Hi, several vending operators want a kiosk that makes and sells soft-serve ice cream unattended, indoors in malls, cinemas and play halls. One flavour, three sauces, three dry toppings. Children should spot it across a hall and watch their cup being made, so pink, lit and fun. Reckon on 300 a year. Factory cost should stay under €6,000, with no more than €15,000 of tooling in total.

The operators buy paper cups 75 mm across the rim and 55 mm tall. A portion is 150 g, but rate whatever handles the cup for 0.5 kg. They want at least 50 portions per fill of mix, 150 cups on board and a cup in the customer's hand within 45 seconds. Ordering and payment run on their 21.5 inch touch computer (12 V, 100 mm VESA holes). The pick-up opening should be centred 700 to 1,000 mm above the floor. Nothing that closes there may press on a hand with more than 75 N, and nothing within reach may move while it's open. Mix has to stay at 5 °C or below, also with the kiosk open for service. One person cleans it daily, so the removable parts that touch ice cream must come out without tools.

With every sign on, keep it within 1.4 m wide, 1.1 m deep and 2.5 m high, and under 350 kg empty, so two people can roll it into place. It plugs into a normal 230 V 16 A socket and draws 2,100 W at most. We have the usual equipment maker's shop: sheet metal, machining, welding, paint and plastics fabrication, plus outside moulders, foundries, extruders, tube benders and board assemblers.

The designer's answer:

## What one cup demands

A 150 g portion in 45 s, 50 times per fill, sets the pace. The mix pump gives 14 ml/s, so filling takes about 10 s at 1.1 kg/l. The other 35 s must cover dropping the cup, moving it, adding sauce and topping, and opening the hatch.

The worst loads are ice cream at 2 bar behind a door that opens by hand, a beater in firm ice cream, a jammed carrier, and a child's hand under the shutter.

## Bringing the cup to the outlets

The dispenser, nozzle, sauces, toppings and hatch stand in a row from x = -260 to 355 mm. A two-axis carrier moves the cup along that row and lifts it to the hatch.

| Choice | Taken | Alternative | Why it loses |
|---|---|---|---|
| Cup path | Slide and lift | Fixed cup under all outlets | The valve block alone is 180 mm wide; the cup's mouth is 72 mm |
| | | Swinging arm | Half a turn across 615 mm sweeps 308 mm deep; door rim to chamber wall is 220 mm |
| Travel drive | Ball screw, 10 mm lead | Toothed belt | Its extra speed is not needed (615 mm takes 3.3 s with ramps), and it needs tensioning |
| Cup store | Four tubes on a turret | One column | 150 cups at 7 mm pitch stand 1,098 mm; from the deck at 838 mm they pass the 1,709 mm ceiling |
| Mix feed | Gear pump in the tank | Gravity | About 0.4 m of head is 0.04 bar, so firmness would set the portion |
| Skin | Coated mild steel | Stainless steel | Costs more and would still be painted pink |

## Forces on each axis

| Axis | Needs | Has |
|---|---|---|
| Carrier x | About 20 N for 3.5 kg at 1 m/s² plus wipers | 200 N; 200 × 0.010 / (2π × 0.9) = 0.35 N m of the motor's 1.2 at standstill |
| Lift | About 11 N for 1.1 kg | 100 N; 100 × 0.004 / (2π × 0.45) = 0.14 N m of 0.4 |
| Turret | About 0.2 N m to slide 150 cups | 3 N m |
| Draw piston | 0.2 MPa × 707 mm² = 141 N, plus seal friction | 300 N |
| Shutter | About 6 N of weight | 25 N, 41 N at stall |
| Beater | Drag of firm ice cream, to be tested | 42 N m at 140 rpm |

At 200 mm/s the x screw turns at 1,200 rpm. With a root of about 10 mm and 790 mm between bearings it whirls near 1,900 rpm. An HGR15 guide carries the carriage and an MGN12 guide the lift. The lift has no brake: 11 N on a 4 mm lead gives only about 0.007 N m, which screw friction and motor detent hold.

The auger motors, sauce pumps and cup dropper are bought, to be tried with the operators' own toppings and cups.

## Freezing, and stripping it by hand

The cylinder is a 304 tube, 101.6 mm outside and 95.6 mm bore, with a copper coil soldered round it. An acetal beater carries two floating blades that scrape the bore. It slides off its shaft by hand; a 10 mm cross pin drives it. At 42 N m the pin presses on the acetal with 42 / (2 × 0.0163) = 1,290 N a side, over 7.4 × 10 mm: 17 MPa.

The clear front door seals on a 113 mm mean diameter. At 2 bar that is 2,000 N, or 500 N on each of four M8 hand nuts, which needs about 0.8 N m. A thumb screw holds the nozzle and a ring cotter the piston's pin. The pressure tube lifts out after a quarter turn, and the tank then drains through the cylinder.

The tank has its own coil and solenoid valve. Opening the service door cuts the drives but not the tank's cooling.

## A hatch that mustn't hurt

The shutter's motor is deliberately weak. With its 8 mm lead, 0.08 N m gives 41 N; the lift's 0.4 N m motor would give about 207 N. A light curtain sends the shutter up again. A relay powers the carrier's motors only while the shutter is proved shut and the curtain is clear. Control alone would leave the augers, dropper, turret and draw valve live behind an open hatch, so a second relay on the same switch and curtain feeds them and the pumps. With one auger and one sauce pump running beside all the others they take 0.6 + 0.5 + 1.5 + 1.2 + 0.6 + 0.4 = 4.8 A, and its contacts carry 6 A. The shutter's brake is fed with the shutter's driver, so it can still let go.

## A body of sheet and tube

30 × 30 × 1.5 mm tubes form the frame. The full freezer weighs about 60 kg. Even if all of it hung at the middle of one 938 mm bearer, the stress would be 600 × 938 / 4 / 1,547 = 91 MPa, against 235 MPa yield.

About 470 N down on the edge of the wide-open door may tip a kiosk that has only its castors to stand on (estimate, to be tested). So a leg of the same tube, welded under the door's lower stiffener near its free end, stops 15 mm above the floor on a plastic glide. The kiosk leans about 0.9° before the leg lands (15 mm over some 960 mm). Even 1,000 N on the edge then puts 1,000 × 990 / 880 = 1,125 N on the leg, or 7 MPa. Nobody may hang on the door all the same, and the leg is to be tested.

Three hundred a year doesn't repay moulds for the body or signs. Only two signs, the rabbit and the sundae cup, need forming tools.

| Pieces | Material | Process and what it asks |
|---|---|---|
| Skin, door, chamber | DC01, 1.2 to 2 mm | Laser, fold, weld, powder coat; open bends |
| Frame, brackets | S235 | Saw or laser, weld; sleeves where bolts clamp tubes |
| Carrier blocks | 6061-T6 | Mill; rounded inside corners |
| Cup cage | 5052-H32 | Laser, fold, TIG weld, powder coat |
| Freezer case, tank, cylinder | 304 | Laser, turn, weld, passivate; bore honed after welding |
| Refrigerant lines, coils | Copper | Bend or coil; straights between bends |
| Beater, augers, piston, nozzle | Acetal | Turn and mill; blunt flight ends |
| Freezer door | Copolyester | Mill |
| Most signs, window, hoppers | Acrylic | Laser, rout, saw or vacuum form |
| Mascot box | ABS | Rout |
| Electrical backplate, plant plate | Galvanised DX51D | Laser; no coating step |

Bought units include the compressor, condenser, beater gearmotor, pumps, cup dropper, guides, screws, power supplies, lamps and castors. The controller board is our own.

## Leads that move

The lift's leads run in a 15 mm cable chain, in a trough behind the carrier. Five leads cross the door hinge in a slack bow. Sauce hoses are 10 × 13 mm, clamped on barbs. The gutter under the freezer's back drains to the waste tub by hose.

## Building and servicing it

1. Weld and coat the frame and skin; bolt on the castors.
2. Fit the side and roof signs.
3. Bolt in the carrier's x axis, built on its beam, then fit the lift.
4. Slide in the condensing unit, then the foamed freezer; braze the suction line.
5. Insert the beater and clamp the freezer door.
6. Fit the cup dispenser, toppings and sauces.
7. Fit the electrical panel, hang the dressed door and close the rear.

Daily work is through the front door. The rear panel gives access to the plant and wiring.

## Does it meet the brief?

| Target | Verdict |
|---|---|
| 1.4 × 1.1 × 2.5 m | Met: 1,262 mm from rainbow sign to rabbit, 965 mm from light bar to cord gland, 2,217 mm high |
| 350 kg | 275 kg estimated; to be weighed. With about 20 kg of mix, sauces and toppings, the usual rule of counting only three castors gives 98 kg each, rated 120 |
| 230 V 16 A, 2,100 W | About 2,050 W: compressor 750, fan 60, beater 940 input, lights and screen 200, small drives 100. That spares only 50 W, so power and current must be worked out again with the new compressor, then tested |
| 50 portions | Met: 198 × 278 × 165 mm = 9.1 l usable, about 66 at 1.1 kg/l, or 55 when an emptied cylinder takes 1.5 l first |
| 150 cups | Met: four tubes of 57 at 7 mm pitch hold 228 |
| 45 s | About 33 s by adding the moves, with the cylinder already frozen; to be tested. Refreezing between successive cups must be worked out with the new cooling circuit |
| Cup of 75 × 55 mm | Met: passages of 78 mm or more, 64.2 mm seat |
| 0.5 kg handling | Met: included in the lift's 11 N, against 100 N |
| Touch computer | Met: strap with 100 mm VESA holes |
| Hatch height | Met: centred at 841 mm, between 700 and 1,000 |
| 75 N | Met at stall: 41 N plus 6 N of weight, or 69 N in all with a frictionless screw. The blow at 100 mm/s must be measured, and the shutter slowed if it passes 75 N |
| No motion within reach | To be tested: while the hatch is open, one relay cuts the carrier's power and a second that of augers, dropper, turret, draw valve and pumps |
| 5 °C | Not shown: heat gain and tank cooling must be worked out for the new refrigerant, then tested with the door open too |
| Tool-free ice cream parts | Met: hand nuts, a thumb screw, a ring cotter and bayonets hold them; the dry-topping augers need a hex key |
| Visible and lit | Met: window, clear shutter, lit signs |
| One flavour, three sauces, three toppings | Met: one draw valve, three sauce pumps, three augers |
| 300 a year, €6,000, €15,000 tooling | Not costed; coated steel, cut sheet and only two forming tools serve it, but prices for pieces, bought units, labour and tools must be added up before release |

Two weak spots I can't accept:

- A new kiosk with an R404A compressor may not be sold in the EU, so this need is missed. Its cooling circuit must first be redesigned for a refrigerant allowed there. The compressor, charge, capillaries and coils have to be worked out anew. If that refrigerant burns, so does where a leak would gather, and how the relays, switches and motors are kept from sparking in it. The model still has the R404A circuit.
- With one lock, a 100 N pull may spring the door's top corner about 16 mm (estimate). Fingers could get in, and the door switch, 300 mm above the floor, may not trip. The door needs a second latch near its top, which isn't in the model yet.

I accept these weak spots:
- The axes have no encoders. They home again after each power cut.
- The tank has no agitator or pasteurising cycle, so the daily clean can't be skipped.
- About 2.3 litres of mix stay below the level at which sales stop.
- The cup waits 17 mm right of the hatch's centre, which leaves 35 mm between it and the last topping spout.

design.py (build123d, millimetres) builds the pieces and their assembly, and ends with product, the parts list, where each made piece names the folder of its shop programs. Its other words: bodies: what moves as one, the first standing still; joins: how the copies of a body hold; joints: a tree, each at 0 in the pose drawn; stops: copies that meet at the end of a range; loops: pins that close a linkage; couples: gears, screws, belts and cables; cables: drawn only; order: each copy with the way it comes from, and how far; show: about six seconds of the product at work; yearly: how many are made in a year; spec: the ratings, loads, sizes and flows of such a product; drives: what moves each axis; tools: tool points with their payload. Part 1 of 7:

FILE: design.py
"""Automatic soft-serve ice cream kiosk. Datum: on the floor, under the middle of the door's face."""

import math
from collections import defaultdict, namedtuple
from contextlib import contextmanager

from build123d import *


# ---- Cabinet
WIDTH, BOTTOM, TOP, CORNER = 1000, 100, 1710, 70
FRONT, BACK, SKIN = 64, 800, 1.2
HALF, INNER = WIDTH / 2, WIDTH / 2 - SKIN
FLOOR, CEILING, FLOOR_HALF = BOTTOM + SKIN, TOP - SKIN, 420
TUBE, TUBE_WALL, SILL, SILL_TOP = 30, 1.5, 2.5, 200  # frame
SLEEVE = (10, 1.5)  # welded into a tube where a bolt clamps it, and dressed flush
POST_X, CLEAR, POST_FOOT = INNER - TUBE / 2, INNER - TUBE, BOTTOM + CORNER
POST_Y = (FRONT + SILL + TUBE / 2, BACK - SILL - TUBE / 2)
MID_Y, RAIL_LENGTH = (FRONT + BACK) / 2, BACK - FRONT - 2 * SILL - 2 * TUBE
CARRIER_LEVEL, FREEZER_LEVEL, UPPER_LEVEL = 370, 740, 1310  # tops of the side rails
BAR_W, BAR_T, CASTOR_X, CASTOR_Y = 80, 10, 350, (125, 735)
CASTOR_HOLES, WHEEL_D, WHEEL_W, TRAIL, CASTOR_PLATE = (56, 76), 75, 30, 28, 5
VENT, VENT_PITCH, VENT_COUNT = (48, 5), (57, 11), (3, 12)
LEFT_VENTS, RIGHT_VENTS = [(550, 275), (550, 520)], [(585, 275)]
Grille = namedtuple("Grille", "at count")
REAR_SLOT, REAR_SLOT_PITCH, MESH_T, REAR_EARTH = (105, 8), (112, 12), 0.4, (380, 1400)
OUTLET, INLET, TOP_VENT = Grille((130, 350), (3, 23)), Grille((-300, 440), (2, 36)), Grille((130, 1500), (3, 8))
GASKET, GASKET_SQUEEZE, RIVET_NUT = (4, 6), 1.5, (7, 11)  # widths of the gasket's lip and foot
REAR_SCREWS = [(s * POST_X, z) for s in (-1, 1) for z in (260, 720, 1180, 1640)]
CORD_AT, PLUG_AT, SIDE_STRIP, FRAME_EARTH_Y = (420, 150), (620, 930), (330, 1450), 700
LOOM_X, LOOM_Y, LOOM_Z, LOOM_PITCH, LOOM_BOW = -444, 48, {"frame": 1530, "door": 1240}, 9, (100, 1390)
LOOM_LEADS, LOOM_CLAMP_T = (3, 5, 5, 3, 7), 10  # earth, shutter motor, hatch signals, screen, 12 V

# ---- Door
DOOR_T, DOOR_DEPTH = 1.5, 60
STIFFENER, STIFFENER_Z, STIFFENER_FROM = (50, 25), (300, CEILING - TUBE + 12.5), -455
HINGE_AT, HINGE_Z, HINGE_T, HINGE_PIN, HINGE_WASHER = (-490.5, 50.5), (400, 930, 1600), 8, 8, 2
DOOR_SWING = 100
LEG_X, LEG_FOOT, GLIDE_T = 390, 20, 5  # the leg under the door's free end lands before a load on the open door can tip the kiosk
STAY_X, STAY_Y, STAY, STAY_PIN, STAY_DROP = -290, DOOR_T + STIFFENER[0] / 2, (24, 3), 10, 8  # width and thickness
SWITCH_SCREWS, SWITCH_FREE, SWITCH_PRESSED = (-19, 19), 20, 5  # the door switch's free height, and how far the shut door pushes it in
LOCK_AT, LOCK_SIZE, LOCK_SCREWS, CAM_Y = (443, 546), (36, 92), [(0, -36), (0, 36)], 70
SCREEN_AT, SCREEN, DISPLAY, VESA = (-124, 1299), (476, 268), (506, 298, 45), 100
PANEL_T, NEON = 12, 6
PANEL_OUTLINE = [(-472, 1492, 20), (-472, 995, 91), (-288, 995, 91), (-288, 1096, 4), (470, 1096, 20), (470, 1492, 20)]
SURROUND = (540, 330, 32)
PANEL_SCREWS = [(-440, 1060), (-440, 1400), (180, 1470), (440, 1470), (420, 1120)]
STRAP_FEET = [(s * 40, t * 178) for s in (-1, 1) for t in (-1, 1)]
HATCH_AT, HATCH_D, RING_D, CANDY_W, CANDY_T = (338, 841), 200, 292, 44, 15
HATCH_RIM = RING_D / 2 - 2  # the door's sheet behind the ring
WINDOW_Z, PANE_T, PANE_LAP, TAPE_T = (628, 857), 5, 12, 1
WINDOW_RAIL, RAIL_X, RAIL_PLAY, RAIL_SCREW_PITCH, STRIP_T = (450, 12), (5, -25), 1.5, 140, 2  # clamps along the pane's lower and upper edge
CANDY_TOP = [(225, 877), (-312, 877, 70), (-356, 846)]
CANDY_BOTTOM = [(-262, 608), (451, 608, 120), (451, 790)]
CANDY_SCREWS = [(-200, 891), (100, 891), (338, 979), (476, 841), (250, 594), (-200, 594)]
CART_LINE = [(-258, 523), (286, 523, 20), (372, 442, 18), (395, 458, 18), (395, 585)]
DOOR_LEADS = dict(panel=(473, 1400), surround=(149, 1400), top=(-265, 877), bottom=(-235, 608), ring=(462, 841), cart=(-200, 524))
LAMP_AXIS, LAMP_D, GUARD_D, CHEEK_R, CHEEK_X, CHEEK_W = (-78, 1620), 28, 90, 65, 446, 46
CHEEK_BASE, HOLDER_T, CHEEK_SCREWS, HOLDER_SCREWS = 5, 24, [(0, -45), (0, 45)], [(0, -30), (0, 30)]
DOOR_STRIPS, DOOR_EARTH = [(-360, 1090), (-100, 480)], (19, 1130)

# ---- Lit signs: origin on the panel that carries them, thickness, screws, round lamps, lamp bars (x, y, angle)
Sign = namedtuple("Sign", "at thick screws lamps bars", defaults=((), ()))
LAMP, LAMP_BAR, POCKET_DEPTH, LEAD_HOLE = (20, 4), (200, 12, 4), 6, 8
BOW = Sign((-414, 1493), 20, [(-10, -11), (38, -8)], [(-39, -18)])
HEART = Sign((213, 1215), 20, [(-22, 22), (26, 10)], [(-5, -14)])
CUPCAKE = Sign((235, 1095), 20, [(-30, 13), (28, 13)], [(-1, 15)])
CONE = Sign((-350, 650), 25, [(-35, 62), (-22, -50), (45, -130)], [(-56, 102), (-48, 0)])
SMALL_FLOWER = Sign((-425, 506), 20, [(30, 0), (-24, 18)], [(0, 0)])
BIG_FLOWER = Sign((-205, 411), 20, [(43, 0), (-35, 25)], [(0, 0)])
WHEEL = Sign((287, 415), 20, [(-40, 0), (40, 0)], [(0, 0)])
BANNER = Sign((45, 420), 12, [(-150, 0), (150, 0)], bars=[(0, 0, 0)])
ICE = Sign((-343, 1975), 15, [(-62, -75), (85, 5)], bars=[(0, 0, 20)])
CREAM = Sign((-172, 1808), 15, [(-230, -30), (0, -30), (230, -30)], bars=[(-125, 0, 0), (125, 0, 0)])
PILL = Sign((-15, 1944), 20, [(-80, -18), (80, -18)], bars=[(0, 4, 0)])
MASCOT = Sign((320, 1930), 30, [(-60, -150), (50, -150), (-60, 80), (50, 80)], bars=[(0, 30, 0), (0, -60, 0)])
ICING = Sign((450, 1710), 25, [(-260, -45), (40, -45), (200, -45)], bars=[(-110, -48, 0)])
CLOUD = Sign((582, 810), 30, [(-60, 0), (60, 0)], [(0, 0)])
SUNDAE = Sign((460, 880), 8, [(-90, 300), (90, 300), (-120, -60), (120, -60), (0, -440)], bars=[(0, 220, 90), (0, -250, 90)])
LIGHT_BOX = Sign((430, 1180), 42, [(s * 285, t * 150) for s in (-1, 1) for t in (-1, 1)], bars=[(0, -80, 0), (0, 70, 0)])
BOX_SIZE, BOX_R, BOX_BORDER = (600, 440), 20, 28
BOX_NEON_LEAD = (LIGHT_BOX.at[0] + BOX_SIZE[0] / 2 + NEON / 2, LIGHT_BOX.at[1])
SHELL_T, CUP_SHELL_T, CEMENT = 2.7, 2.3, 0.1  # walls after forming and the joint under their rims
SUNDAE_CUP = [(-30, 215, 92, 115), (-520, 165, 78, 77)]  # height, half width at the wall, depth, half width of the middle facet
HEADER_Y, STAND_T, CLEAR_T, LETTER_T = 112, 2, 5, 10
RAINBOW_AT, RAINBOW_R, RAINBOW_ARC, ROOF_NEON = (-369, 2040), (163, 141, 119), (27, 195), 10
STAND_BOLTS = [(x, 150) for x in (-350, -120, 120, 350)]
ROOF_SIGN_X, ROOF_SIGN_Y, ROOF_SIGN_SCREWS = 440, 470, (-200, -70, 70, 200)
ROOF_LEADS = dict(sundae=(-200, 45), cone=(-26, 130), lolly=(234, 65))
ROOF_GROMMETS = [(0, 220), (-360, 340), (360, 340)]
HEADER_STRIP, ROOF_STRIP = (-100, 1860), (370, 470)

# ---- Serving chamber and carrier
PATH_Y, DROP_X, CUP_RIM, CUP = 150, -260, 680, (75, 72, 58, 55)  # cup: rim, mouth, foot, height
WALL_Y, WALL_BOTTOM, SHELF_Z, SHELF_T = 280, 440, 773, 2
X_RANGE, Z_RANGE = (-20, 620), (0, 150)
BEAM, BEAM_Y, BEAM_BOLTS = (930, 120, 10), 345, (-440, 458)
CARRIER_BEARERS, FREEZER_BEARERS = (300, 390), (WALL_Y + SKIN + TUBE / 2, 490)
BEAM_TOP, X_GUIDE_Y, SCREW_Y, SCREW_Z, X_LEAD = CARRIER_LEVEL + BEAM[2], 310, 355, 438, 10
X_RAIL, X_RAIL_X, X_BLOCK_H, X_BLOCK_HOLES = (760, 15, 15, 60), 40, 28, 26  # HGR15 rail and HGH15CA block
BEARING_X, BEARING_BLOCK_T, BEARING_FOOT = (-355, 435), 16, 31
MOTOR_BLOCK_X, MOTOR_BLOCK_T, MOTOR_FOOT, FOOT_H = -409, 12, 39, 12
BEARING, BEARING_SEAT = (8, 22, 7), 21.99  # 608, and its seat in aluminium, N7
NEMA23, NEMA17 = (57, 56, 47.14, 38.1), (42, 40, 31, 22)  # square, length, bolt square, pilot
CARRIAGE_Z, CARRIAGE_T, FOOT_T = BEAM_TOP + X_BLOCK_H, 10, 8
CARRIAGE_TOP = CARRIAGE_Z + CARRIAGE_T
NUT_BLOCK_SCREWS, BALL_NUT_HOLES = 21, (28, 16)
FOOT_BOLTS, COLUMN_SCREWS = [(-35, 263), (35, 263)], (-16, 16)
COLUMN_U, COLUMN_Y, COLUMN, COLUMN_TOP = 30, 224, (56, 12), 715
Z_RAIL, Z_RAIL_Z, Z_BLOCK_H, Z_BLOCK_HOLES = (225, 12, 8, 25), 545, 13, 20  # MGN12 rail and MGN12H block
Z_STOP = Z_RAIL_Z + Z_RAIL[0] / 2 + 6  # a screw head keeps the block on its rail
STOP_PIN, STOP_PIN_AT = (6, 24), (-22, 207)  # in the lift's foot: it keeps the lift off its home sensor
LIFT_SCREW, Z_LEAD, LIFT_Z, LIFT_H, LIFT_T = (-22, 228), 4, 465, 46, 10
CAGE_HALF, CAGE_TOP, CAGE_H, CAGE_SCREWS = 48, 646, 110, [(-30, 0), (4, -12), (4, 12)]
LIFT_FACE = COLUMN_Y - Z_BLOCK_H - LIFT_T
CUP_SEAT, HATCH_STATION = 64.2, 355  # the cup stands 32 out of its seat, and waits 35 clear of the last spout
TRAY, TRAY_AT, TRAY_Z, ARM_X, DRAIN_X = (750, 166, 25), (45, 179), 340, (-250, 340), -150  # reaches under the freezer's cold face
TUB, TUB_AT = (450, 290, 135), (20, 247)
X_HOME, Z_HOME, CUP_EYE, HATCH_EYE = (-332, 345), (10, 207), (-285, 676), (352, 826)  # sensors
CHAIN_D, CHAIN_R, CHAIN_Y, CHAIN_ENDS, CHAIN_END = 15, 50, 425, (15, DROP_X - 23), (30, 34, 17)  # the carriage's cable chain
CHAIN_SCREWS, CHAIN_TROUGH, TROUGH_X = (-13, 13), (440, 40, 34), 210
CHAIN_FLOOR = CARRIAGE_TOP - 2 * CHAIN_R
BOTTLE_X, BOTTLE_Y, BOTTLE_D, BOTTLE_SHOULDER, BOTTLE_H = 400, (330, 240, 150), 80, 205, 222  # upside down, above their pumps
RACK, RACK_Z = (280, 117, 130, 1.5), 1270  # length, reach, height, sheet

# ---- Cup dispenser
TURRET_R, CUP_TUBE, TURRET_PLATE_T = 90, (82, 2, 434), 8  # a tube's bore is narrower than the deck's hole, so that no rim can land on the deck
TURRET_AT = (DROP_X - TURRET_R * math.cos(math.radians(45)), PATH_Y + TURRET_R * math.sin(math.radians(45)))
RELEASE_H, RELEASE_SCREWS, DECK_T, DECK_R = 60, [(-52, -52), (52, -52), (52, 52)], 3, 140
DECK_Z = SHELF_Z + SHELF_T + RELEASE_H
SPINDLE_Z, SPINDLE_BODY, SPINDLE_PCD, HOUSING_PCD = DECK_Z + DECK_T + 12, (18, 428), 23, 33
ANVIL_HOLE = 16  # in shelf and deck: an anvil backs the bearing's inner ring while the spindle is pressed in
GEARMOTOR_HOLES, ARM_BOLTS, INDEX_EYE = [(s * 14, y) for s in (-1, 1) for y in (9, -33)], (-20, 20), -133

# ---- Freezer
FREEZER_X, FREEZER_Z, FREEZER_HALF, FREEZER_Y, CASE_TOP = -25, 835, 130, (200, 585), 1180
FACE_T, REAR_T, BED_T, BED_BOLTS = 5, 6, 3, (-170, 120)
CYLINDER, COIL, COIL_PITCH, COIL_TURNS, COIL_Y, COIL_LEGS = (101.6, 3), (10, 1), 18, 16, 225, (30, 175)
CYLINDER_STOCK, CYLINDER_SPIGOT = 4, 3  # the wall before it is bored and honed; its mouth centres the freezer door
SPIGOT_D = CYLINDER[0] - 0.4  # the mouth is turned true to the bore, and stays free in the cold freezer door
COIL_R = (CYLINDER[0] + COIL[0]) / 2
COIL_END = COIL_Y + COIL_PITCH * COIL_TURNS
TEE_AT = (FREEZER_X + COIL_LEGS[1] + 10, COIL_END, FREEZER_Z + COIL_R)
TANK, TANK_Y, TANK_R, FEED_Y, POUR_AT, POUR_D = (200, 280, 220), 270, 15, 532, (0, 235), 25
TANK_FLOOR, TANK_REAR = CASE_TOP - TANK[2], TANK_Y + TANK[1]
TANK_TUBE, WALL_RUNS, FLOOR_RUN, RUN_Y = (8, 0.8), (35, 95, 155), 45, (290, 500, 615)  # the coil's runs: below the rim, beside the middle, and their ends
TANK_PROBE, CYLINDER_PROBE, CAPILLARY = (60, TANK_FLOOR + 20 - FREEZER_Z), (215, FREEZER_Z), (-90, COIL_R)  # the tank's probe lies below the mix's lowest level
LEVEL_PROBE, LEVEL_BOSS, LEVEL_BODY = (-60, TANK_FLOOR + 45 - FREEZER_Z), (16, 12), (14, 45)  # uncovered with 2.3 litres left, before the pump's inlet draws air
VALVE_BLOCK, STUDS, PISTON_D, PISTON_FOOT, PISTON_LENGTH, DRAW = (180, 140, 28), (140, 100), 30, 777.5, 171.5, 30
PISTON_GROOVES, CLEVIS_Z = (5.5, 82.5), (933, 1135)
LEAD_IN, LEAD_IN_ANGLE = 2.5, 20  # at a bore's mouth, for an O-ring: ISO 3601-2
LEAD_IN_FLARE = LEAD_IN * math.tan(math.radians(LEAD_IN_ANGLE))
CLEVIS_PIN, COTTER_RING, COTTER_AT = (6, 36), (15, 1), PISTON_D + 2  # the ring's and its wire's diameter, and its place under the pin's head
REDUCER_FLANGE, REDUCER_PCD, REDUCER_PILOT, REDUCER_AXIS, HOLLOW_SHAFT, KEY = 160, 130, 110, 87, (25, 92), (8, 7, 50)  # NMRV 050 with flange FC; key DIN 6885 A
SEAT_T, GUTTER, GUTTER_Y, GUTTER_DRAIN = 10, (264, 30, 12), 592, -110
BEATER, BEATER_LEAD, BEATER_Y, BEATER_HUB = (94, 54, 345, 16), 60, 200, 30  # outside, core, length, flight
BEATER_PIN, BEATER_PIN_Z = (10, 40), 360
BLADE, BLADE_BEVEL, BLADE_Z, BLADE_FOOT, BLADE_SLOT, BLADE_CORD = (6, 14, 295), 30, (157, 187), 33.7, (6.2, 29.2), 6  # the slot's width and floor
BLADE_CORD_LENGTH = BLADE[2] + 3  # its ends wedge in the slot's
MIX_PUMP_AT, PUMP_SLEEVE, PUMP_SCREWS = (0, TANK_FLOOR + 33 - FREEZER_Z), (56, 50), (-38, 38)  # the pump stands in the cold mix
PLANT, PLANT_Y, PLANT_Z = (770, 340, 3), 590, FLOOR + BAR_T  # condensing unit
PLANT_BOLTS = [(s * CASTOR_X, y) for s in (-1, 1) for y in (450, 640)]
COMPRESSOR_AT, CONDENSER_AT, VALVES_AT = (-200, 600), (130, 705), (250, 470)
COMPRESSOR_FEET, CONDENSER_FEET, VALVE_FEET = (150, 150), (310, 60), [(-35, 0), (35, 0)]
DISCHARGE_LINE = [(-230, 695, 340), (-230, 745, 340), (-230, 745, 460), (-55, 745, 460), (-55, 690, 460)]
LIQUID_LINE = [(315, 675, 150), (315, 585, 150), (250, 585, 150), (250, 515, 150)]
SUCTION_LINE = [(TEE_AT[0], TEE_AT[1] + 10, TEE_AT[2]), (TEE_AT[0], 775, TEE_AT[2]), (-170, 775, TEE_AT[2]), (-170, 775, 300), (-170, 695, 300)]
LAGGING, CONDENSER, DUCT_LAP, DUCT_SCREWS = 9, (340, 45, 380), 25, (90, 300)  # the condenser's width, rear face and height

# ---- Toppings and sauces
AUGER_X, AUGER_PITCH, AUGER_Z, AUGER, AUGER_LEAD = 210, 60, 978, (25, 10, 100, 4), 20  # outside, core, length, flight
TOPPING_T, TOPPING_BLOCK, BLOCK_UNDER = 5, (180, 144, 60), 28
TOPPING_Y = WALL_Y + SKIN - TOPPING_T
AUGERS, BLOCK_POSTS = (-AUGER_PITCH, 0, AUGER_PITCH), (-AUGER_PITCH / 2, AUGER_PITCH / 2)
HOPPER, HOPPER_Y, SPOUT, SOCKET, OUTLET_Z = (56, 2, 330), -44, (24, 2), 8, 790
BOND = 0.2  # play of the cemented tubes
NOZZLE_X, NOZZLE = (85, 103, 121), (10, 1, 235)
UPRIGHT_X, UPRIGHT_BOLTS, TOPPING_Z = (320, 450), (960, 1100), (935, 1130)
SAUCE_PUMPS = [(385, z) for z in (972, 1032, 1092)]

# ---- Electrical panel, as seen from the rear
PANEL_TUBE_Y, BACKPLATE, BACKPLATE_Z = 625, (880, 424, 1.5), 1490
BACKPLATE_SCREWS = (-410, 0, 410)
Device = namedtuple("Device", "at size screws")
INVERTER = Device((-380, -80), (72, 142, 110), [(0, -78), (0, 78)])
DRIVE_SUPPLY = Device((-190, -100), (215, 115, 30), [(-114, 0), (114, 0)])
LIGHT_SUPPLY = Device((-10, 120), (159, 97, 30), [(-86, 0), (86, 0)])
STEPPER_DRIVER, DRIVER_PITCH = Device((110, -100), (75, 104, 33), [(0, -58), (0, 58)]), 120
SHUTTER_DRIVER = Device((350, -100), (55, 104, 21), STEPPER_DRIVER.screws)
DIN_RAIL = Device((-262.5, 120), (305, 35, 7.5), [(-142.5, 0), (142.5, 0)])
SERVICE_PANEL, SERVICE_Y, SERVICE_FOOT = (190, 2), 158, 1500  # hangs just inside the door
BREAKER = Device((-45, 1585), (50, 120, 70), [(0, -68), (0, 68)])
STATION = Device((45, 1585), (56, 100, 50), [(0, -58), (0, 58)])
BOARD_AT, BOARD, BOARD_HOLES, STANDOFF = (260, 100), (220, 130, 1.6), [(x, y) for x in (-104, 0, 104) for y in (-59, 59)], 8
SOCKETS = {  # keyed sockets of the controller board: x, y
    **dict(zip(("cup release", "turret motor", "valve actuator", "mix pump", "auger 1", "auger 2", "auger 3", "sauce pump 1", "sauce pump 2", "sauce pump 3"), ((x, -50) for x in range(90, -91, -20)))),
    **dict(zip(("supply", "contactor", "inverter", "valve set", "tank probe", "cylinder probe", "screen", "interlocks", "turret index"), ((x, 50) for x in (-90, *range(-50, 91, 20))))),
    **dict(zip(("x driver", "z driver", "shutter driver"), ((-100, y) for y in (10, -10, -30)))),
    **dict(zip(("x home", "z home", "cup eye", "hatch eye"), ((100, y) for y in (30, 10, -10, -30)))),
    "level probe": (76, 30), "shutter brake": (76, 12),
}
SOCKET_SERIES = {  # JST; sockets that take the same plug have the same pin-out
    **dict.fromkeys(SOCKETS, "XH"),
    **dict.fromkeys(("supply", "valve actuator"), "VH"),
    **dict.fromkeys(("tank probe", "cylinder probe", "x driver", "z driver", "shutter driver", "screen"), "PH"),
}
SOCKET_HEIGHT = {"PH": 6, "XH": 7, "VH": 11}

PITCH = {3: 0.5, 4: 0.7, 5: 0.8, 6: 1, 8: 1.25}
CLEARANCE = {3: 3.4, 4: 4.5, 5: 5.5, 6: 6.6, 8: 9}
PILOT, SENSOR_HOLE = 3.3, 8.5  # for 4.2 tapping screws; for M8 sensors
FLOAT = 2  # the travel in a slot where a long plastic piece grows and shrinks on steel


# ---- Places: the local z axis points the way that the name says
def front(x, y, z):
    return Plane((x, y, z), x_dir=(1, 0, 0), z_dir=(0, -1, 0)).location


def back(x, y, z):
    return Plane((x, y, z), x_dir=(-1, 0, 0), z_dir=(0, 1, 0)).location


def right(x, y, z):
    return Plane((x, y, z), x_dir=(0, 1, 0), z_dir=(1, 0, 0)).location


def left(x, y, z):
    return Plane((x, y, z), x_dir=(0, -1, 0), z_dir=(-1, 0, 0)).location


def up(x, y, z):
    return Pos(x, y, z)


def down(x, y, z):
    return Pos(x, y, z) * Rot(180, 0, 0)


def shift(at, points):
    return [(at[0] + p[0], at[1] + p[1]) for p in points]


def corners(width, height):
    return [(s * width / 2, t * height / 2) for s in (-1, 1) for t in (-1, 1)]


def polar(radius, angles):
    return [(radius * math.cos(math.radians(a)), radius * math.sin(math.radians(a))) for a in angles]


def row(length, pitch):
    count = math.ceil(length / pitch)
    return [(k - (count - 1) / 2) * pitch for k in range(count)]


DECK_SPACERS = polar(130, (60, 120, 225))


# ---- Outlines
def path(points, closed=False):
    """Lines through (x, y) or (x, y, radius of that corner), as a wire."""
    return course([(p[0], p[1], 0) for p in points], [p[2] if len(p) > 2 else 0 for p in points], closed)


def course(points, radii, closed=False):
    spots, legs = [Vector(p) for p in points], []
    for k, (spot, radius) in enumerate(zip(spots, radii)):
        if not radius or not closed and k in (0, len(spots) - 1):
            legs.append((spot, None, spot))
            continue
        before, after = (spots[k - 1] - spot).normalized(), (spots[(k + 1) % len(spots)] - spot).normalized()
        half = math.radians(before.get_angle(after)) / 2
        reach, crown = radius / math.tan(half), (before + after).normalized() * (radius / math.sin(half) - radius)
        legs.append((spot + before * reach, spot + crown, spot + after * reach))
    edges = []
    for (start, crown, end), following in zip(legs, legs[1:] + legs[:1] if closed else legs[1:] + [None]):
        if crown is not None:
            edges.append(Edge.make_three_point_arc(start, crown, end))
        if following and (following[0] - end).length > 1e-6:
            edges.append(Edge.make_line(end, following[0]))
    return Wire(edges)


def outline(points):
    face = Face(path(points, closed=True))
    return face if face.normal_at().Z > 0 else -face


def beside(points, distance, closed=False):
    """The same corners, moved to the left of their line."""
    spots, moved = [Vector(p[0], p[1]) for p in points], []
    for k, spot in enumerate(spots):
        into = (spot - spots[k - 1]).normalized() if k or closed else (spots[1] - spot).normalized()
        out = (spots[(k + 1) % len(spots)] - spot).normalized() if k < len(spots) - 1 or closed else into
        aside = Vector(-into.Y - out.Y, into.X + out.X) * (distance / (1 + into.dot(out)))
        radius = max(points[k][2] - math.copysign(1, into.cross(out).Z) * distance, 0) if len(points[k]) > 2 else 0
        moved.append((spot.X + aside.X, spot.Y + aside.Y, radius))
    return moved


def band(points, width):
    """A strip along a centre line: a bent sheet's section, a neon strip, a groove."""
    return outline(beside(points, width / 2) + beside(points, -width / 2)[::-1])


def hoop(points, width):
    """A closed strip along a centre line that runs anticlockwise."""
    return Face(path(beside(points, -width / 2, True), True), [path(beside(points, width / 2, True), True)])


def lobe(*circles):
    """A taut band round circles (x, y, radius), taken anticlockwise."""
    if len(circles) == 1:
        return Face(Wire.make_circle(circles[0][2], Plane((*circles[0][:2], 0))))
    rim = lambda c, angle: (c[0] + c[2] * math.cos(angle), c[1] + c[2] * math.sin(angle))
    pairs = list(zip(circles, circles[1:] + circles[:1]))
    normals = [math.atan2(b[1] - a[1], b[0] - a[0]) - math.acos((a[2] - b[2]) / math.dist(a[:2], b[:2])) for a, b in pairs]
    edges = []
    for k, (a, b) in enumerate(pairs):
        sweep = (normals[k] - normals[k - 1]) % math.tau
        edges.append(Edge.make_three_point_arc(rim(a, normals[k - 1]), rim(a, normals[k] - sweep / 2), rim(a, normals[k])))
        edges.append(Edge.make_line(rim(a, normals[k]), rim(b, normals[k])))
    return Face(Wire(edges))


def blob(lobes, blend=0, grow=0):
    """Lobes run together; blend rounds the notches between them for the router."""
    faces = [lobe(*((x, y, r + grow + blend) for x, y, r in circles)) for circles in lobes]
    rim = faces[0].fuse(*faces[1:]).clean().faces()[0].outer_wire() if faces[1:] else faces[0].outer_wire()
    face = Face(rim.offset_2d(-blend) if blend else rim)
    return face if face.normal_at().Z > 0 else -face


# ---- Features
def holes(diameter, points):
    """Round holes in the open sketch."""
    with Locations(*points):
        Circle(diameter / 2, mode=Mode.SUBTRACT)


def float_slots(width, points, fixed, mode=Mode.SUBTRACT):
    """Short slots in the open sketch; each points at the place where the plastic piece stands still."""
    for x, y in points:
        with Locations((x, y)):
            SlotCenterToCenter(FLOAT, width, rotation=math.degrees(math.atan2(y - fixed[1], x - fixed[0])), mode=mode)


def drill(diameter, depth, places):
    """Holes into the open part, against each place's z axis."""
    with Locations(*places):
        Cylinder(diameter / 2, depth, align=(Align.CENTER, Align.CENTER, Align.MAX), mode=Mode.SUBTRACT)


def tap(size, depth, places):
    """Blind metric threads, with the tap drill three pitches deeper."""
    drill(size, depth, places)
    drill(size - PITCH[size], depth + 3 * PITCH[size], places)


def lead_in(bore, places):
    """Cones for an O-ring at the mouths of a bore, against each place's z axis."""
    with Locations(*places):
        Cone(bore / 2, bore / 2 + LEAD_IN_FLARE, LEAD_IN, align=(Align.CENTER, Align.CENTER, Align.MAX), mode=Mode.SUBTRACT)


def rod(diameter, length, places=(Pos(),)):
    """Round bosses on the open part, along each place's z axis."""
    with Locations(*places):
        Cylinder(diameter / 2, length, align=(Align.CENTER, Align.CENTER, Align.MIN))


def block(x, y, z, mode=Mode.ADD):
    """A box between two values of each coordinate."""
    with Locations((x[0], y[0], z[0])):
        Box(x[1] - x[0], y[1] - y[0], z[1] - z[0], align=Align.MIN, mode=mode)


def slot(middle, length, width, floor, turn=0):
    """A round-ended slot along the open part's z axis, cut from its +y side, or from so far round, down to a floor."""
    plane = Plane((0, floor, middle), x_dir=(0, 0, 1), z_dir=(0, 1, 0))
    extrude(Rot(0, 0, turn) * plane.location * lobe(((width - length) / 2, 0, width / 2), ((length - width) / 2, 0, width / 2)), 50, mode=Mode.SUBTRACT)


def turned(profile):
    """A piece of revolution from its (radius, z) corners."""
    with BuildPart() as part:
        with BuildSketch(Plane.XZ):
            add(outline(profile))
        revolve(axis=Axis.Z)
    return part.part


def round_tube(diameter, wall, length):
    with BuildPart() as part:
        with BuildSketch():
            Circle(diameter / 2)
            Circle(diameter / 2 - wall, mode=Mode.SUBTRACT)
        extrude(amount=length)
    return part.part


def box_tube(length, size=(TUBE, TUBE)):
    with BuildPart() as part:
        with BuildSketch():
            RectangleRounded(*size, 2 * TUBE_WALL)
            RectangleRounded(size[0] - 2 * TUBE_WALL, size[1] - 2 * TUBE_WALL, TUBE_WALL, mode=Mode.SUBTRACT)
        extrude(amount=length / 2, both=True)
    return part.part


def bent_tube(points, diameter, wall, radius):
    """A tube from its first point, which is its origin."""
    line = course([Vector(p) - Vector(points[0]) for p in points], [radius] * len(points))
    with BuildPart() as part:
        with BuildSketch(Plane((0, 0, 0), z_dir=Vector(points[1]) - Vector(points[0]))):
            Circle(diameter / 2)
            Circle(diameter / 2 - wall, mode=Mode.SUBTRACT)
        sweep(path=line)
    return part.part


def blunt_ends(size, lead):
    """The flats that take off a flight's two thin ends, as (quarter turns from +x, floor, from z, to z)."""
    _, core, length, flight = size
    floor = core / 2 - 0.1
    return [(0, floor, 0, flight), (round(4 * (length + flight) / lead) % 4, floor, length - flight, length)]


def flighted(profile, size, lead):
    """A turned piece with a right-hand screw flight, along z from 0; the flight starts and ends blunt."""
    outside, core, length, flight = size
    with BuildPart() as groove:
        with BuildSketch(Plane.XZ):
            with Locations((core / 2, 0)):
                Rectangle((outside - core) / 2 + 1, lead - flight, align=Align.MIN)
        sweep(path=Edge.make_helix(lead, lead, core / 2), is_frenet=True)
    with BuildPart() as part:
        add(turned(profile))
        split(bisect_by=Plane.XY.offset(length), keep=Keep.BOTTOM)
        with Locations(*((0, 0, k * lead) for k in range(-2, math.ceil(length / lead) + 1))):
            add(groove.part, mode=Mode.SUBTRACT)
        for quarters, floor, *span in blunt_ends(size, lead):
            with Locations(Rot(0, 0, 90 * quarters)):
                block((floor, outside), (-outside, outside), span, Mode.SUBTRACT)
        add(turned(profile).split(Plane.XY.offset(length), keep=Keep.TOP))
    return part.part


def leads_of(*signs):
    return [spot for sign in signs for spot in shift(sign.at, [*sign.lamps, *sign.bars])]


def sign_holes(sign, size=3):
    """A sign's screw and lead holes in the open sketch of its panel."""
    holes(CLEARANCE[size], shift(sign.at, sign.screws))
    holes(LEAD_HOLE, leads_of(sign))


def lit_sign(face, sign, size=3, edge=0):
    """A routed sign with lamp pockets and threads in its back, which lies on z = 0."""
    with BuildPart() as part:
        extrude(face, sign.thick, dir=(0, 0, 1))
        if edge:
            fillet(part.faces().sort_by(Axis.Z)[-1].edges(), edge)
        with BuildSketch():
            for x, y in sign.lamps:
                with Locations((x, y)):
                    Circle(LAMP[0] / 2 + 2)
            for x, y, angle in sign.bars:
                with Locations((x, y)):
                    SlotCenterToCenter(LAMP_BAR[0], LAMP_BAR[1] + 4, rotation=angle)
        extrude(amount=POCKET_DEPTH, mode=Mode.SUBTRACT)
        tap(size, 7.3 if size == 3 else 10, [down(x, y, 0) for x, y in sign.screws])
    return part.part


def slab(face, thickness):
    with BuildPart() as part:
        extrude(face, thickness, dir=(0, 0, 1))
    return part.part


# ==== Cabinet
def side_section(hand, thickness):
    middle = thickness / 2
    return band([(hand * FLOOR_HALF, BOTTOM + middle), (hand * (HALF - middle), BOTTOM + middle, CORNER - middle), (hand * (HALF - middle), TOP)], thickness)


def side_panel(hand, vents, signs, leads):
    with BuildPart() as part:
        extrude(Plane.XZ.offset(-FRONT) * side_section(hand, SKIN), BACK - FRONT, dir=(0, 1, 0))
        with BuildSketch(Plane.YZ.offset(hand * HALF)):
            with Locations(*vents), GridLocations(*VENT_PITCH, *VENT_COUNT):
                SlotOverall(*VENT)
            for sign in signs:
                if sign is SUNDAE:
                    float_slots(CLEARANCE[4], shift(sign.at, sign.screws), sign.at, Mode.ADD)
                else:
                    with Locations(*shift(sign.at, sign.screws)):
                        Circle(CLEARANCE[4] / 2)
                with Locations(*leads_of(sign)):
                    Circle(LEAD_HOLE / 2)
            with Locations(*leads):
                Circle(2.5)
        extrude(amount=-hand * SKIN, mode=Mode.SUBTRACT)
    return part.part


def make_left_side():
    return side_panel(-1, LEFT_VENTS, [ICING, CLOUD, LIGHT_BOX], [BOX_NEON_LEAD])


def make_right_side():
    return side_panel(1, RIGHT_VENTS, [ICING, SUNDAE], shift(SUNDAE.at, cup_leads()))


def make_floor_pan():
    with BuildPart() as part:
        with BuildSketch():
            Rectangle(2 * FLOOR_HALF, BACK - FRONT)
            holes(CLEARANCE[8], [p for s in (-1, 1) for y in CASTOR_Y for p in shift((s * CASTOR_X, y - MID_Y), corners(*CASTOR_HOLES))])
        extrude(amount=SKIN)
    return part.part


def make_roof():
    with BuildPart() as part:
        with BuildSketch():
            Rectangle(2 * INNER, BACK - FRONT)
            holes(CLEARANCE[6], shift((0, -MID_Y), STAND_BOLTS + ROOF_BRACKET_BOLTS))
            holes(20, shift((0, -MID_Y), ROOF_GROMMETS))
        extrude(amount=SKIN)
    return part.part


def make_rear_panel():
    with BuildPart() as part:
        with BuildSketch():
            add(outline([(s * (INNER - 1.5), z, 4) for s, z in ((-1, SILL_TOP + 1), (1, SILL_TOP + 1), (1, CEILING - 1.5), (-1, CEILING - 1.5))]))
            holes(CLEARANCE[5], REAR_SCREWS)
            holes(5, [REAR_EARTH])
            for grille in (OUTLET, INLET, TOP_VENT):
                with Locations(grille.at), GridLocations(*REAR_SLOT_PITCH, *grille.count):
                    SlotOverall(*REAR_SLOT, mode=Mode.SUBTRACT)
        extrude(amount=SKIN)
    return part.part


def make_base_bar():
    with BuildPart() as part:
        Box(BAR_W, BACK - FRONT - 2 * SILL, BAR_T)
        drill(8, BAR_T, [up(x, y, BAR_T / 2) for at in CASTOR_Y for x, y in shift((0, at - MID_Y), corners(*CASTOR_HOLES))])
        drill(6, BAR_T, [up(0, y - MID_Y, BAR_T / 2) for x, y in PLANT_BOLTS if x > 0])
    return part.part


def sill(cord):
    with BuildPart() as part:
        with BuildSketch():
            add(outline([(-INNER, FLOOR, CORNER - SKIN), (INNER, FLOOR, CORNER - SKIN), (INNER, SILL_TOP), (-INNER, SILL_TOP)]))
            if cord:
                holes(20.5, [CORD_AT])
        extrude(amount=SILL)
    return part.part


def make_front_sill():
    return sill(cord=False)


def make_rear_sill():
    return sill(cord=True)


def make_front_post():
    with BuildPart() as part:
        add(box_tube(CEILING - POST_FOOT))
        drill(PILOT, 2 * TUBE_WALL, [front(0, -TUBE / 2, STIFFENER_Z[0] + z - (POST_FOOT + CEILING) / 2) for z in SWITCH_SCREWS])
    return part.part


def make_rear_post():
    with BuildPart() as part:
        add(box_tube(CEILING - POST_FOOT))
        drill(RIVET_NUT[0], TUBE_WALL, [back(0, TUBE / 2, z - (CEILING + POST_FOOT) / 2) for x, z in REAR_SCREWS if x > 0])
    return part.part


def make_cross_tube():
    return box_tube(2 * CLEAR)


def make_side_rail():
    return box_tube(RAIL_LENGTH)


def bolted_tube(length, stations):
    with BuildPart() as part:
        add(box_tube(length))
        drill(SLEEVE[0] + 0.1, TUBE, [back(0, TUBE / 2, z) for z in stations])
    return part.part


def make_crush_sleeve():
    return round_tube(*SLEEVE, TUBE)


def make_turret_rail():
    return bolted_tube(RAIL_LENGTH, [TURRET_AT[1] + y - MID_Y for y in ARM_BOLTS])


def make_carrier_bearer():
    return bolted_tube(2 * CLEAR, BEAM_BOLTS)


def make_freezer_bearer():
    return bolted_tube(2 * CLEAR, BED_BOLTS)


def make_upright():
    return bolted_tube(TOPPING_Z[1] - FREEZER_LEVEL, [z - (TOPPING_Z[1] + FREEZER_LEVEL) / 2 for z in UPRIGHT_BOLTS])


def make_panel_tube():
    with BuildPart() as part:
        add(box_tube(2 * CLEAR))
        drill(PILOT, TUBE_WALL, [right(TUBE / 2, 0, x) for x in BACKPLATE_SCREWS])
    return part.part


def make_chamber_wall():
    gap = (FREEZER_X - FREEZER_HALF - 2, FREEZER_X + FREEZER_HALF + 2)
    with BuildPart() as part:
        with BuildSketch():
            add(outline([(-CLEAR, WALL_BOTTOM), (CLEAR, WALL_BOTTOM), (CLEAR, TOPPING_Z[0] - 1), (gap[1], TOPPING_Z[0] - 1), (gap[1], FREEZER_LEVEL - 1),
                         (gap[0], FREEZER_LEVEL - 1), (gap[0], SHELF_Z), (-CLEAR, SHELF_Z)]))
            holes(SENSOR_HOLE, [CUP_EYE, HATCH_EYE])
        extrude(amount=SKIN)
    return part.part


def make_cup_shelf():
    with BuildPart() as part:
        with BuildSketch():
            add(outline([(-INNER, 100), (-460, 100), (-460, 83), (-190, 83, 5), (-190, 365, 5), (-INNER, 365)]))
            holes(CUP[0] + 9, [(DROP_X, PATH_Y)])
            holes(CLEARANCE[4], shift((DROP_X, PATH_Y), RELEASE_SCREWS))
            holes(CLEARANCE[5], shift(TURRET_AT, DECK_SPACERS))
            holes(ANVIL_HOLE, [TURRET_AT])
        extrude(amount=SHELF_T)
    return part.part


def make_tray_arm():
    seat, root = TRAY[1] / 2 + 0.5, CARRIER_BEARERS[0] - TUBE / 2 - TRAY_AT[1]
    with BuildPart() as part:
        with BuildSketch():
            add(outline([(-seat - 8, -12, 3), (root, -18, 3), (root, 27), (seat, 27, 2), (seat, 0), (-seat, 0), (-seat, 6), (-seat - 8, 6, 2)]))
        extrude(amount=4)
    return part.part


def make_bottle_rack():
    length, reach, height, sheet = RACK
    middle, bend, spots = sheet / 2, 1.5 * sheet, [(BOTTLE_X - CLEAR, y - BOTTLE_Y[1]) for y in BOTTLE_Y]
    with BuildPart() as part:
        extrude(Plane.XZ * band([(-reach, middle), (-middle, middle, bend), (-middle, height - middle, bend), (-reach, height - middle)], sheet), length / 2, both=True)
        drill(BOTTLE_D + 2, sheet, [up(x, y, height) for x, y in spots])
        drill(34, sheet, [up(x, y, sheet) for x, y in spots])
    return part.part


def make_chain_trough():
    length, width, height = CHAIN_TROUGH
    with BuildPart() as part:
        extrude(Plane.YZ * band(trough(width, height, SKIN, SKIN), SKIN), length / 2, both=True)
        drill(PILOT, SKIN, [up(CHAIN_ENDS[0] - TROUGH_X, y, SKIN) for y in CHAIN_SCREWS])
    return part.part


def make_service_panel():
    width, sheet = SERVICE_PANEL
    top, face = CEILING - TUBE - sheet / 2, SERVICE_Y + sheet / 2
    with BuildPart() as part:
        extrude(Plane.YZ * band([(POST_Y[0] - 10, top), (face, top, 1.5 * sheet), (face, SERVICE_FOOT)], sheet), width / 2, both=True)
        drill(PILOT, sheet, [front(x, SERVICE_Y, z) for unit in (BREAKER, STATION) for x, z in shift(unit.at, unit.screws)])
    return part.part


def make_frame_hinge_leaf():  # its neck clears the open door
    post, swing = -CLEAR - HINGE_AT[0], math.radians(DOOR_SWING + 2)
    neck = (HALF - DOOR_T + HINGE_AT[0]) * math.sin(swing) + (DOOR_DEPTH - HINGE_AT[1]) * math.cos(swing)
    with BuildPart() as part:
        with BuildSketch():
            add(outline([(-7.5, -7.5, 7.4), (post + 14, -7.5, 12), (post + 14, 43, 3), (post, 43), (post, neck), (-7.5, neck, 5.5)]))
            holes(HINGE_PIN, [(0, 0)])
        extrude(amount=HINGE_T)
    return part.part


HINGE_PIN_TOP = 2 * HINGE_T + HINGE_WASHER + 0.5
HINGE_PIN_PROFILE = [(0, 0), (3.5, 0), (3.98, 1), (3.98, HINGE_T), (3.8, HINGE_T + 0.2), (3.8, HINGE_PIN_TOP - 1), (3.3, HINGE_PIN_TOP), (0, HINGE_PIN_TOP)]


def make_hinge_pin():  # a washer on its end keeps the door from being lifted off
    with BuildPart() as part:
        add(turned(HINGE_PIN_PROFILE))
        tap(4, 8, [up(0, 0, HINGE_PIN_TOP)])
    return part.part


def make_hinge_washer():
    return round_tube(14, 2.9, HINGE_WASHER)


def make_lock_keeper():
    return slab(outline([(0, -10), (0, 10), (-11, 10, 4), (-11, -10, 4)]), 3)


STAY_STUD_PROFILE = [(0, 0), (10, 0), (10, STAY_DROP), (STAY_PIN / 2, STAY_DROP), (STAY_PIN / 2, STAY_DROP + STAY[1] + 1), (0, STAY_DROP + STAY[1] + 1)]


def make_stay_stud():
    with BuildPart() as part:
        add(turned(STAY_STUD_PROFILE))
        drill(6, STAY_STUD_PROFILE[-1][1], [down(0, 0, 0)])
    return part.part


def make_door_stay():  # the end of its slot stops the open door
    on_door, on_frame = (Vector(STAY_X, y) - Vector(HINGE_AT) for y in (STAY_Y, POST_Y[0]))
    shut, reach = POST_Y[0] - STAY_Y - 3, round((on_door.rotate(Axis.Z, -DOOR_SWING) - on_frame).length - 0.1, 1)
    with BuildPart() as part:
        with BuildSketch():
            add(lobe((0, 0, STAY[0] / 2), (0, reach + 3, STAY[0] / 2)))
            holes(STAY_PIN + 0.3, [(0, 0)])
            add(lobe((0, shut, STAY_PIN / 2 + 0.15), (0, reach, STAY_PIN / 2 + 0.15)), mode=Mode.SUBTRACT)
        extrude(amount=STAY[1])
    return part.part


# ==== Door
def window(lap):
    """The opening's outline, or the pane's, which laps it."""
    low, high = WINDOW_Z
    return outline(beside([(-300, low, 10), (432, low, 101), (432, high, 10), (-350, high, 30), (-362, 790, 20), (-335, 715, 20), (-305, 670, 20)], -lap, True))


def opening():
    return window(0) - lobe((*HATCH_AT, HATCH_RIM))


DOOR_SIGNS = [BOW, HEART, CUPCAKE, CONE, SMALL_FLOWER, BIG_FLOWER, WHEEL, BANNER]


def make_door_face():
    with BuildPart() as part:
        with BuildSketch():
            add(outline([(-HALF, BOTTOM, CORNER), (HALF, BOTTOM, CORNER), (HALF, TOP), (-HALF, TOP)]))
            add(opening(), mode=Mode.SUBTRACT)
            holes(HATCH_D + 3.2, [HATCH_AT])
            with Locations(SCREEN_AT):
                RectangleRounded(DISPLAY[0] + 3, DISPLAY[1] + 3, 2, mode=Mode.SUBTRACT)
            holes(24.5, [LOCK_AT])
            holes(CLEARANCE[4], shift(LOCK_AT, LOCK_SCREWS))
            for sign in DOOR_SIGNS:
                sign_holes(sign)
            holes(CLEARANCE[3], shift(SCREEN_AT, STRAP_FEET))
            float_slots(CLEARANCE[3], PANEL_SCREWS, SCREEN_AT)
            float_slots(CLEARANCE[3], CANDY_SCREWS, HATCH_AT)
            holes(5, DOOR_LEADS.values())
            for hand in (-1, 1):
                holes(CLEARANCE[5], shift((hand * (CHEEK_X + CHEEK_W / 2), LAMP_AXIS[1]), CHEEK_SCREWS))
            holes(12, [(CHEEK_X + CHEEK_W / 2, LAMP_AXIS[1])])
        extrude(amount=DOOR_T)
    return part.part


def make_door_side():
    with BuildPart() as part:
        extrude(Plane.XZ * side_section(1, DOOR_T), (DOOR_DEPTH - DOOR_T) / 2, both=True)
    return part.part


def door_strip(length):
    with BuildPart() as part:
        with BuildSketch():
            Rectangle(length, DOOR_DEPTH - DOOR_T)
        extrude(amount=DOOR_T)
    return part.part


def make_door_top():
    return door_strip(WIDTH - 2 * DOOR_T)


def make_door_bottom():  # notched round the door's leg
    with BuildPart() as part:
        add(door_strip(2 * FLOOR_HALF))
        block((LEG_X - TUBE / 2 - 0.1, LEG_X + TUBE / 2 + 0.1), (-DOOR_DEPTH, TUBE + 0.1 - (DOOR_DEPTH - DOOR_T) / 2), (0, DOOR_T), Mode.SUBTRACT)
    return part.part


def make_door_leg():
    return box_tube(STIFFENER_Z[0] - STIFFENER[1] / 2 - LEG_FOOT)


def make_door_stiffener():
    return box_tube(HALF - DOOR_T - STIFFENER_FROM, STIFFENER)


def make_door_hinge_leaf():
    side, face = DOOR_T - HALF - HINGE_AT[0], DOOR_T - HINGE_AT[1]
    with BuildPart() as part:
        with BuildSketch():
            add(outline([(side, face), (side + 26, face), (side + 18, 9, 8), (side, 9)]))
            holes(HINGE_PIN + 2, [(0, 0)])
        extrude(amount=HINGE_T)
    return part.part


def make_hatch_collar():
    return round_tube(HATCH_D + 2 * DOOR_T, DOOR_T, 17)


def pane():
    return window(PANE_LAP) - lobe((*HATCH_AT, HATCH_RIM - PANE_LAP))


def make_window():
    return slab(pane(), PANE_T)


RAIL_SCREWS = [(x, 0) for x in row(WINDOW_RAIL[0], RAIL_SCREW_PITCH)]
RAIL_OFFSET = PANE_LAP + RAIL_PLAY + WINDOW_RAIL[1] / 2


def make_window_rail():
    with BuildPart() as part:
        with BuildSketch():
            Rectangle(*WINDOW_RAIL)
            holes(4, RAIL_SCREWS)
        extrude(amount=TAPE_T + PANE_T)
    return part.part


def make_window_strip():  # lies on its rail and laps the pane, which can grow and shrink under it
    length, width = WINDOW_RAIL
    with BuildPart() as part:
        with BuildSketch():
            add(outline([(-length / 2, -width / 2, 3), (length / 2, -width / 2, 3), (length / 2, RAIL_OFFSET, 3), (-length / 2, RAIL_OFFSET, 3)]))
            holes(CLEARANCE[4], RAIL_SCREWS)
        extrude(amount=STRIP_T)
    return part.part


def make_lock_cam():
    with BuildPart() as part:
        with BuildSketch():
            add(lobe((0, 0, 11), (17, 0, 7)))
            Rectangle(8.2, 8.2, mode=Mode.SUBTRACT)
        extrude(amount=3)
    return part.part


def make_screen_panel():
    with BuildPart() as part:
        with BuildSketch():
            add(outline(PANEL_OUTLINE))
            with Locations(SCREEN_AT):
                RectangleRounded(DISPLAY[0] + 3, DISPLAY[1] + 3, 2, mode=Mode.SUBTRACT)
            for sign in (BOW, HEART, CUPCAKE):
                holes(5, shift(sign.at, sign.screws))
                holes(LEAD_HOLE, shift(sign.at, sign.lamps))
            holes(5, [DOOR_LEADS["surround"]])
        extrude(amount=PANEL_T)
        tap(3, 8, [down(x, y, 0) for x, y in PANEL_SCREWS + shift(SCREEN_AT, STRAP_FEET)])
    return part.part


def make_screen_surround():
    with BuildPart() as part:
        with BuildSketch():
            RectangleRounded(*SURROUND)
            Rectangle(*SCREEN, mode=Mode.SUBTRACT)
        extrude(amount=PANEL_T)
    return part.part


STRAP_RISE = DISPLAY[2] - PANEL_T + 0.5 - DOOR_T

def make_screen_strap():  # VESA 100
    knee, low, high = DISPLAY[1] / 2 + 10, 0.75, STRAP_RISE + 0.75
    with BuildPart() as part:
        extrude(Plane.YZ * band([(-190, low), (-knee, low, 2.25), (-knee, high, 2.25), (knee, high, 2.25), (knee, low, 2.25), (190, low)], 1.5), 65, both=True)
        drill(CLEARANCE[4], 1.5, [up(x, y, STRAP_RISE + 1.5) for x, y in corners(VESA, VESA)])
        drill(CLEARANCE[3], 1.5, [up(x, y, 1.5) for x, y in STRAP_FEET])
    return part.part


def candy_line(width):
    ring = lobe((*HATCH_AT, (RING_D - CANDY_W + width) / 2)) - lobe((*HATCH_AT, (RING_D - CANDY_W - width) / 2))
    return ring.fuse(band(CANDY_TOP, width), band(CANDY_BOTTOM, width)).clean()


def make_lollipop_frame():
    with BuildPart() as part:
        with BuildSketch():
            add(candy_line(CANDY_W))
            with Locations(CANDY_TOP[-1]):
                Circle(CANDY_W / 2 - 4)
        extrude(amount=CANDY_T)
        with BuildSketch():
            with Locations(HATCH_AT):
                Circle((RING_D - CANDY_W) / 2 + 5)
                Circle((RING_D - CANDY_W) / 2 - 5, mode=Mode.SUBTRACT)
            for (x0, z), x1 in CANDY_GROOVES:
                with Locations(((x0 + x1) / 2, z)):
                    SlotCenterToCenter(x1 - x0, 10)
        extrude(amount=POCKET_DEPTH, mode=Mode.SUBTRACT)
        tap(3, 8, [down(x, y, 0) for x, y in CANDY_SCREWS])
    return part.part


CANDY_GROOVES = [((-275, CANDY_TOP[0][1]), 190), ((-245, CANDY_BOTTOM[0][1]), 325)]


def make_cart_panel():
    with BuildPart() as part:
        with BuildSketch():
            add(outline(beside(CART_LINE, -6) + [(CART_LINE[0][0], 585)]))
            holes(5, [DOOR_LEADS["cart"]])
        extrude(amount=3)
    return part.part


def make_bow_sign():
    return lit_sign(blob([[(-70, 3, 11), (-36, -53, 12), (-13, -23, 10), (-8, 0, 10)], [(30, 55, 11), (4, 10, 12), (42, -9, 10), (61, 1, 12)]], 3.5), BOW)


def make_heart_sign():
    return lit_sign(blob([[(-14, 15, 26), (-6, -25, 13)], [(19, 4, 24), (-4, -22, 13)]], 3.5), HEART)


def make_cupcake_sign():
    return lit_sign(blob([[(0, 0, 52)], [(-48, -22, 13)], [(-38, -30, 10), (-44, -69, 8), (-9, -86, 8), (22, -35, 10)], [(35, 8, 11), (70, 46, 10)]], 3.5), CUPCAKE)


def cone_outline(size, tip):
    hearts = [[(-57, 99, 33), (-23, 55, 15)], [(-4, 110, 38), (-20, 58, 15)], [(-28, 125, 8), (-30, 162, 14)], [(-46, 0, 47), (13, -58, 25)], [(40, 27, 45), (16, -52, 25)]]
    return blob([[(x * size, y * size, r * size) for x, y, r in circles] for circles in hearts + [[(-18, -52, 10), (*tip, 8), (72, 0, 10)]]], 3.5)


def make_cone_sign():
    return lit_sign(cone_outline(1, (67, -218)), CONE)


def flower(reach, petal):
    return blob([[(0, 0, reach)]] + [[(x, y, petal)] for x, y in polar(reach, range(0, 360, 72))], 3.5)


def make_small_flower():
    return lit_sign(flower(31, 21), SMALL_FLOWER)


def make_big_flower():
    return lit_sign(flower(43, 29), BIG_FLOWER)


def make_wheel_sign():
    return lit_sign(lobe((0, 0, 60)), WHEEL)


def make_banner():
    with BuildSketch() as strip:
        Rectangle(440, 96)
        add(Pos(BIG_FLOWER.at[0] - BANNER.at[0], BIG_FLOWER.at[1] - BANNER.at[1]) * blob([[(0, 0, 43)]] + [[(x, y, 29)] for x, y in polar(43, range(0, 360, 72))], grow=2), mode=Mode.SUBTRACT)
        holes(122, [(WHEEL.at[0] - BANNER.at[0], WHEEL.at[1] - BANNER.at[1])])
    return lit_sign(strip.faces().sort_by(SortBy.AREA)[-1], BANNER)


# ---- Light bar
def cheek_plate(inner):
    with BuildPart() as part:
        with BuildSketch():
            add(outline([(-LAMP_AXIS[0], -CHEEK_R), (-LAMP_AXIS[0], CHEEK_R), (-CHEEK_R, CHEEK_R, CHEEK_R), (-CHEEK_R, -CHEEK_R, CHEEK_R)]))
            if inner:
                holes(LEAD_HOLE, [(0, 0)])
                holes(PILOT, HOLDER_SCREWS)
        extrude(amount=1.5)
    return part.part


def make_outer_cheek_plate():
    return cheek_plate(inner=False)


def make_inner_cheek_plate():
    return cheek_plate(inner=True)


def make_cheek_wrap():
    middle = CHEEK_R - 0.75
    with BuildPart() as part:
        with BuildSketch():
            add(band([(-LAMP_AXIS[0], middle), (-middle, middle, middle), (-middle, -middle, middle), (-LAMP_AXIS[0], -middle)], 1.5))
        extrude(amount=CHEEK_W - 3)
    return part.part


def make_cheek_base():
    with BuildPart() as part:
        with BuildSketch():
            Rectangle(CHEEK_W - 3, 2 * CHEEK_R - 3)
            holes(5, CHEEK_SCREWS)
            holes(12, [(0, 0)])
        extrude(amount=CHEEK_BASE)
    return part.part


LAMP_HOLDER_PROFILE = [(6, 0), (41.8, 0), (41.8, HOLDER_T - 1), (40.8, HOLDER_T), (14.7, HOLDER_T), (14.2, HOLDER_T - 0.5), (14.2, 10), (6, 10)]


def make_lamp_holder():
    with BuildPart() as part:
        add(turned(LAMP_HOLDER_PROFILE))
        drill(CLEARANCE[4], HOLDER_T, [up(x, y, HOLDER_T) for x, y in HOLDER_SCREWS])
    return part.part


def make_lamp_guard():
    return round_tube(GUARD_D, 3, 2 * CHEEK_X - 1)


# ---- Shutter
SHUTTER_Y, SHUTTER_RODS, SHUTTER_Z, SHUTTER_RANGE, SHUTTER_LEAD = 35, (-125, 125), (958, 1210), (0, 210), 8
SLIDER, SHUTTER_SCREWS, SHUTTER_EYE = (290, 26, 26), (-70, 70), -50
SHUTTER_DRIVE = -95  # close to the rod that guides, so that the slider can't cock
SLIDER_Z = SHUTTER_Z[0] + 1
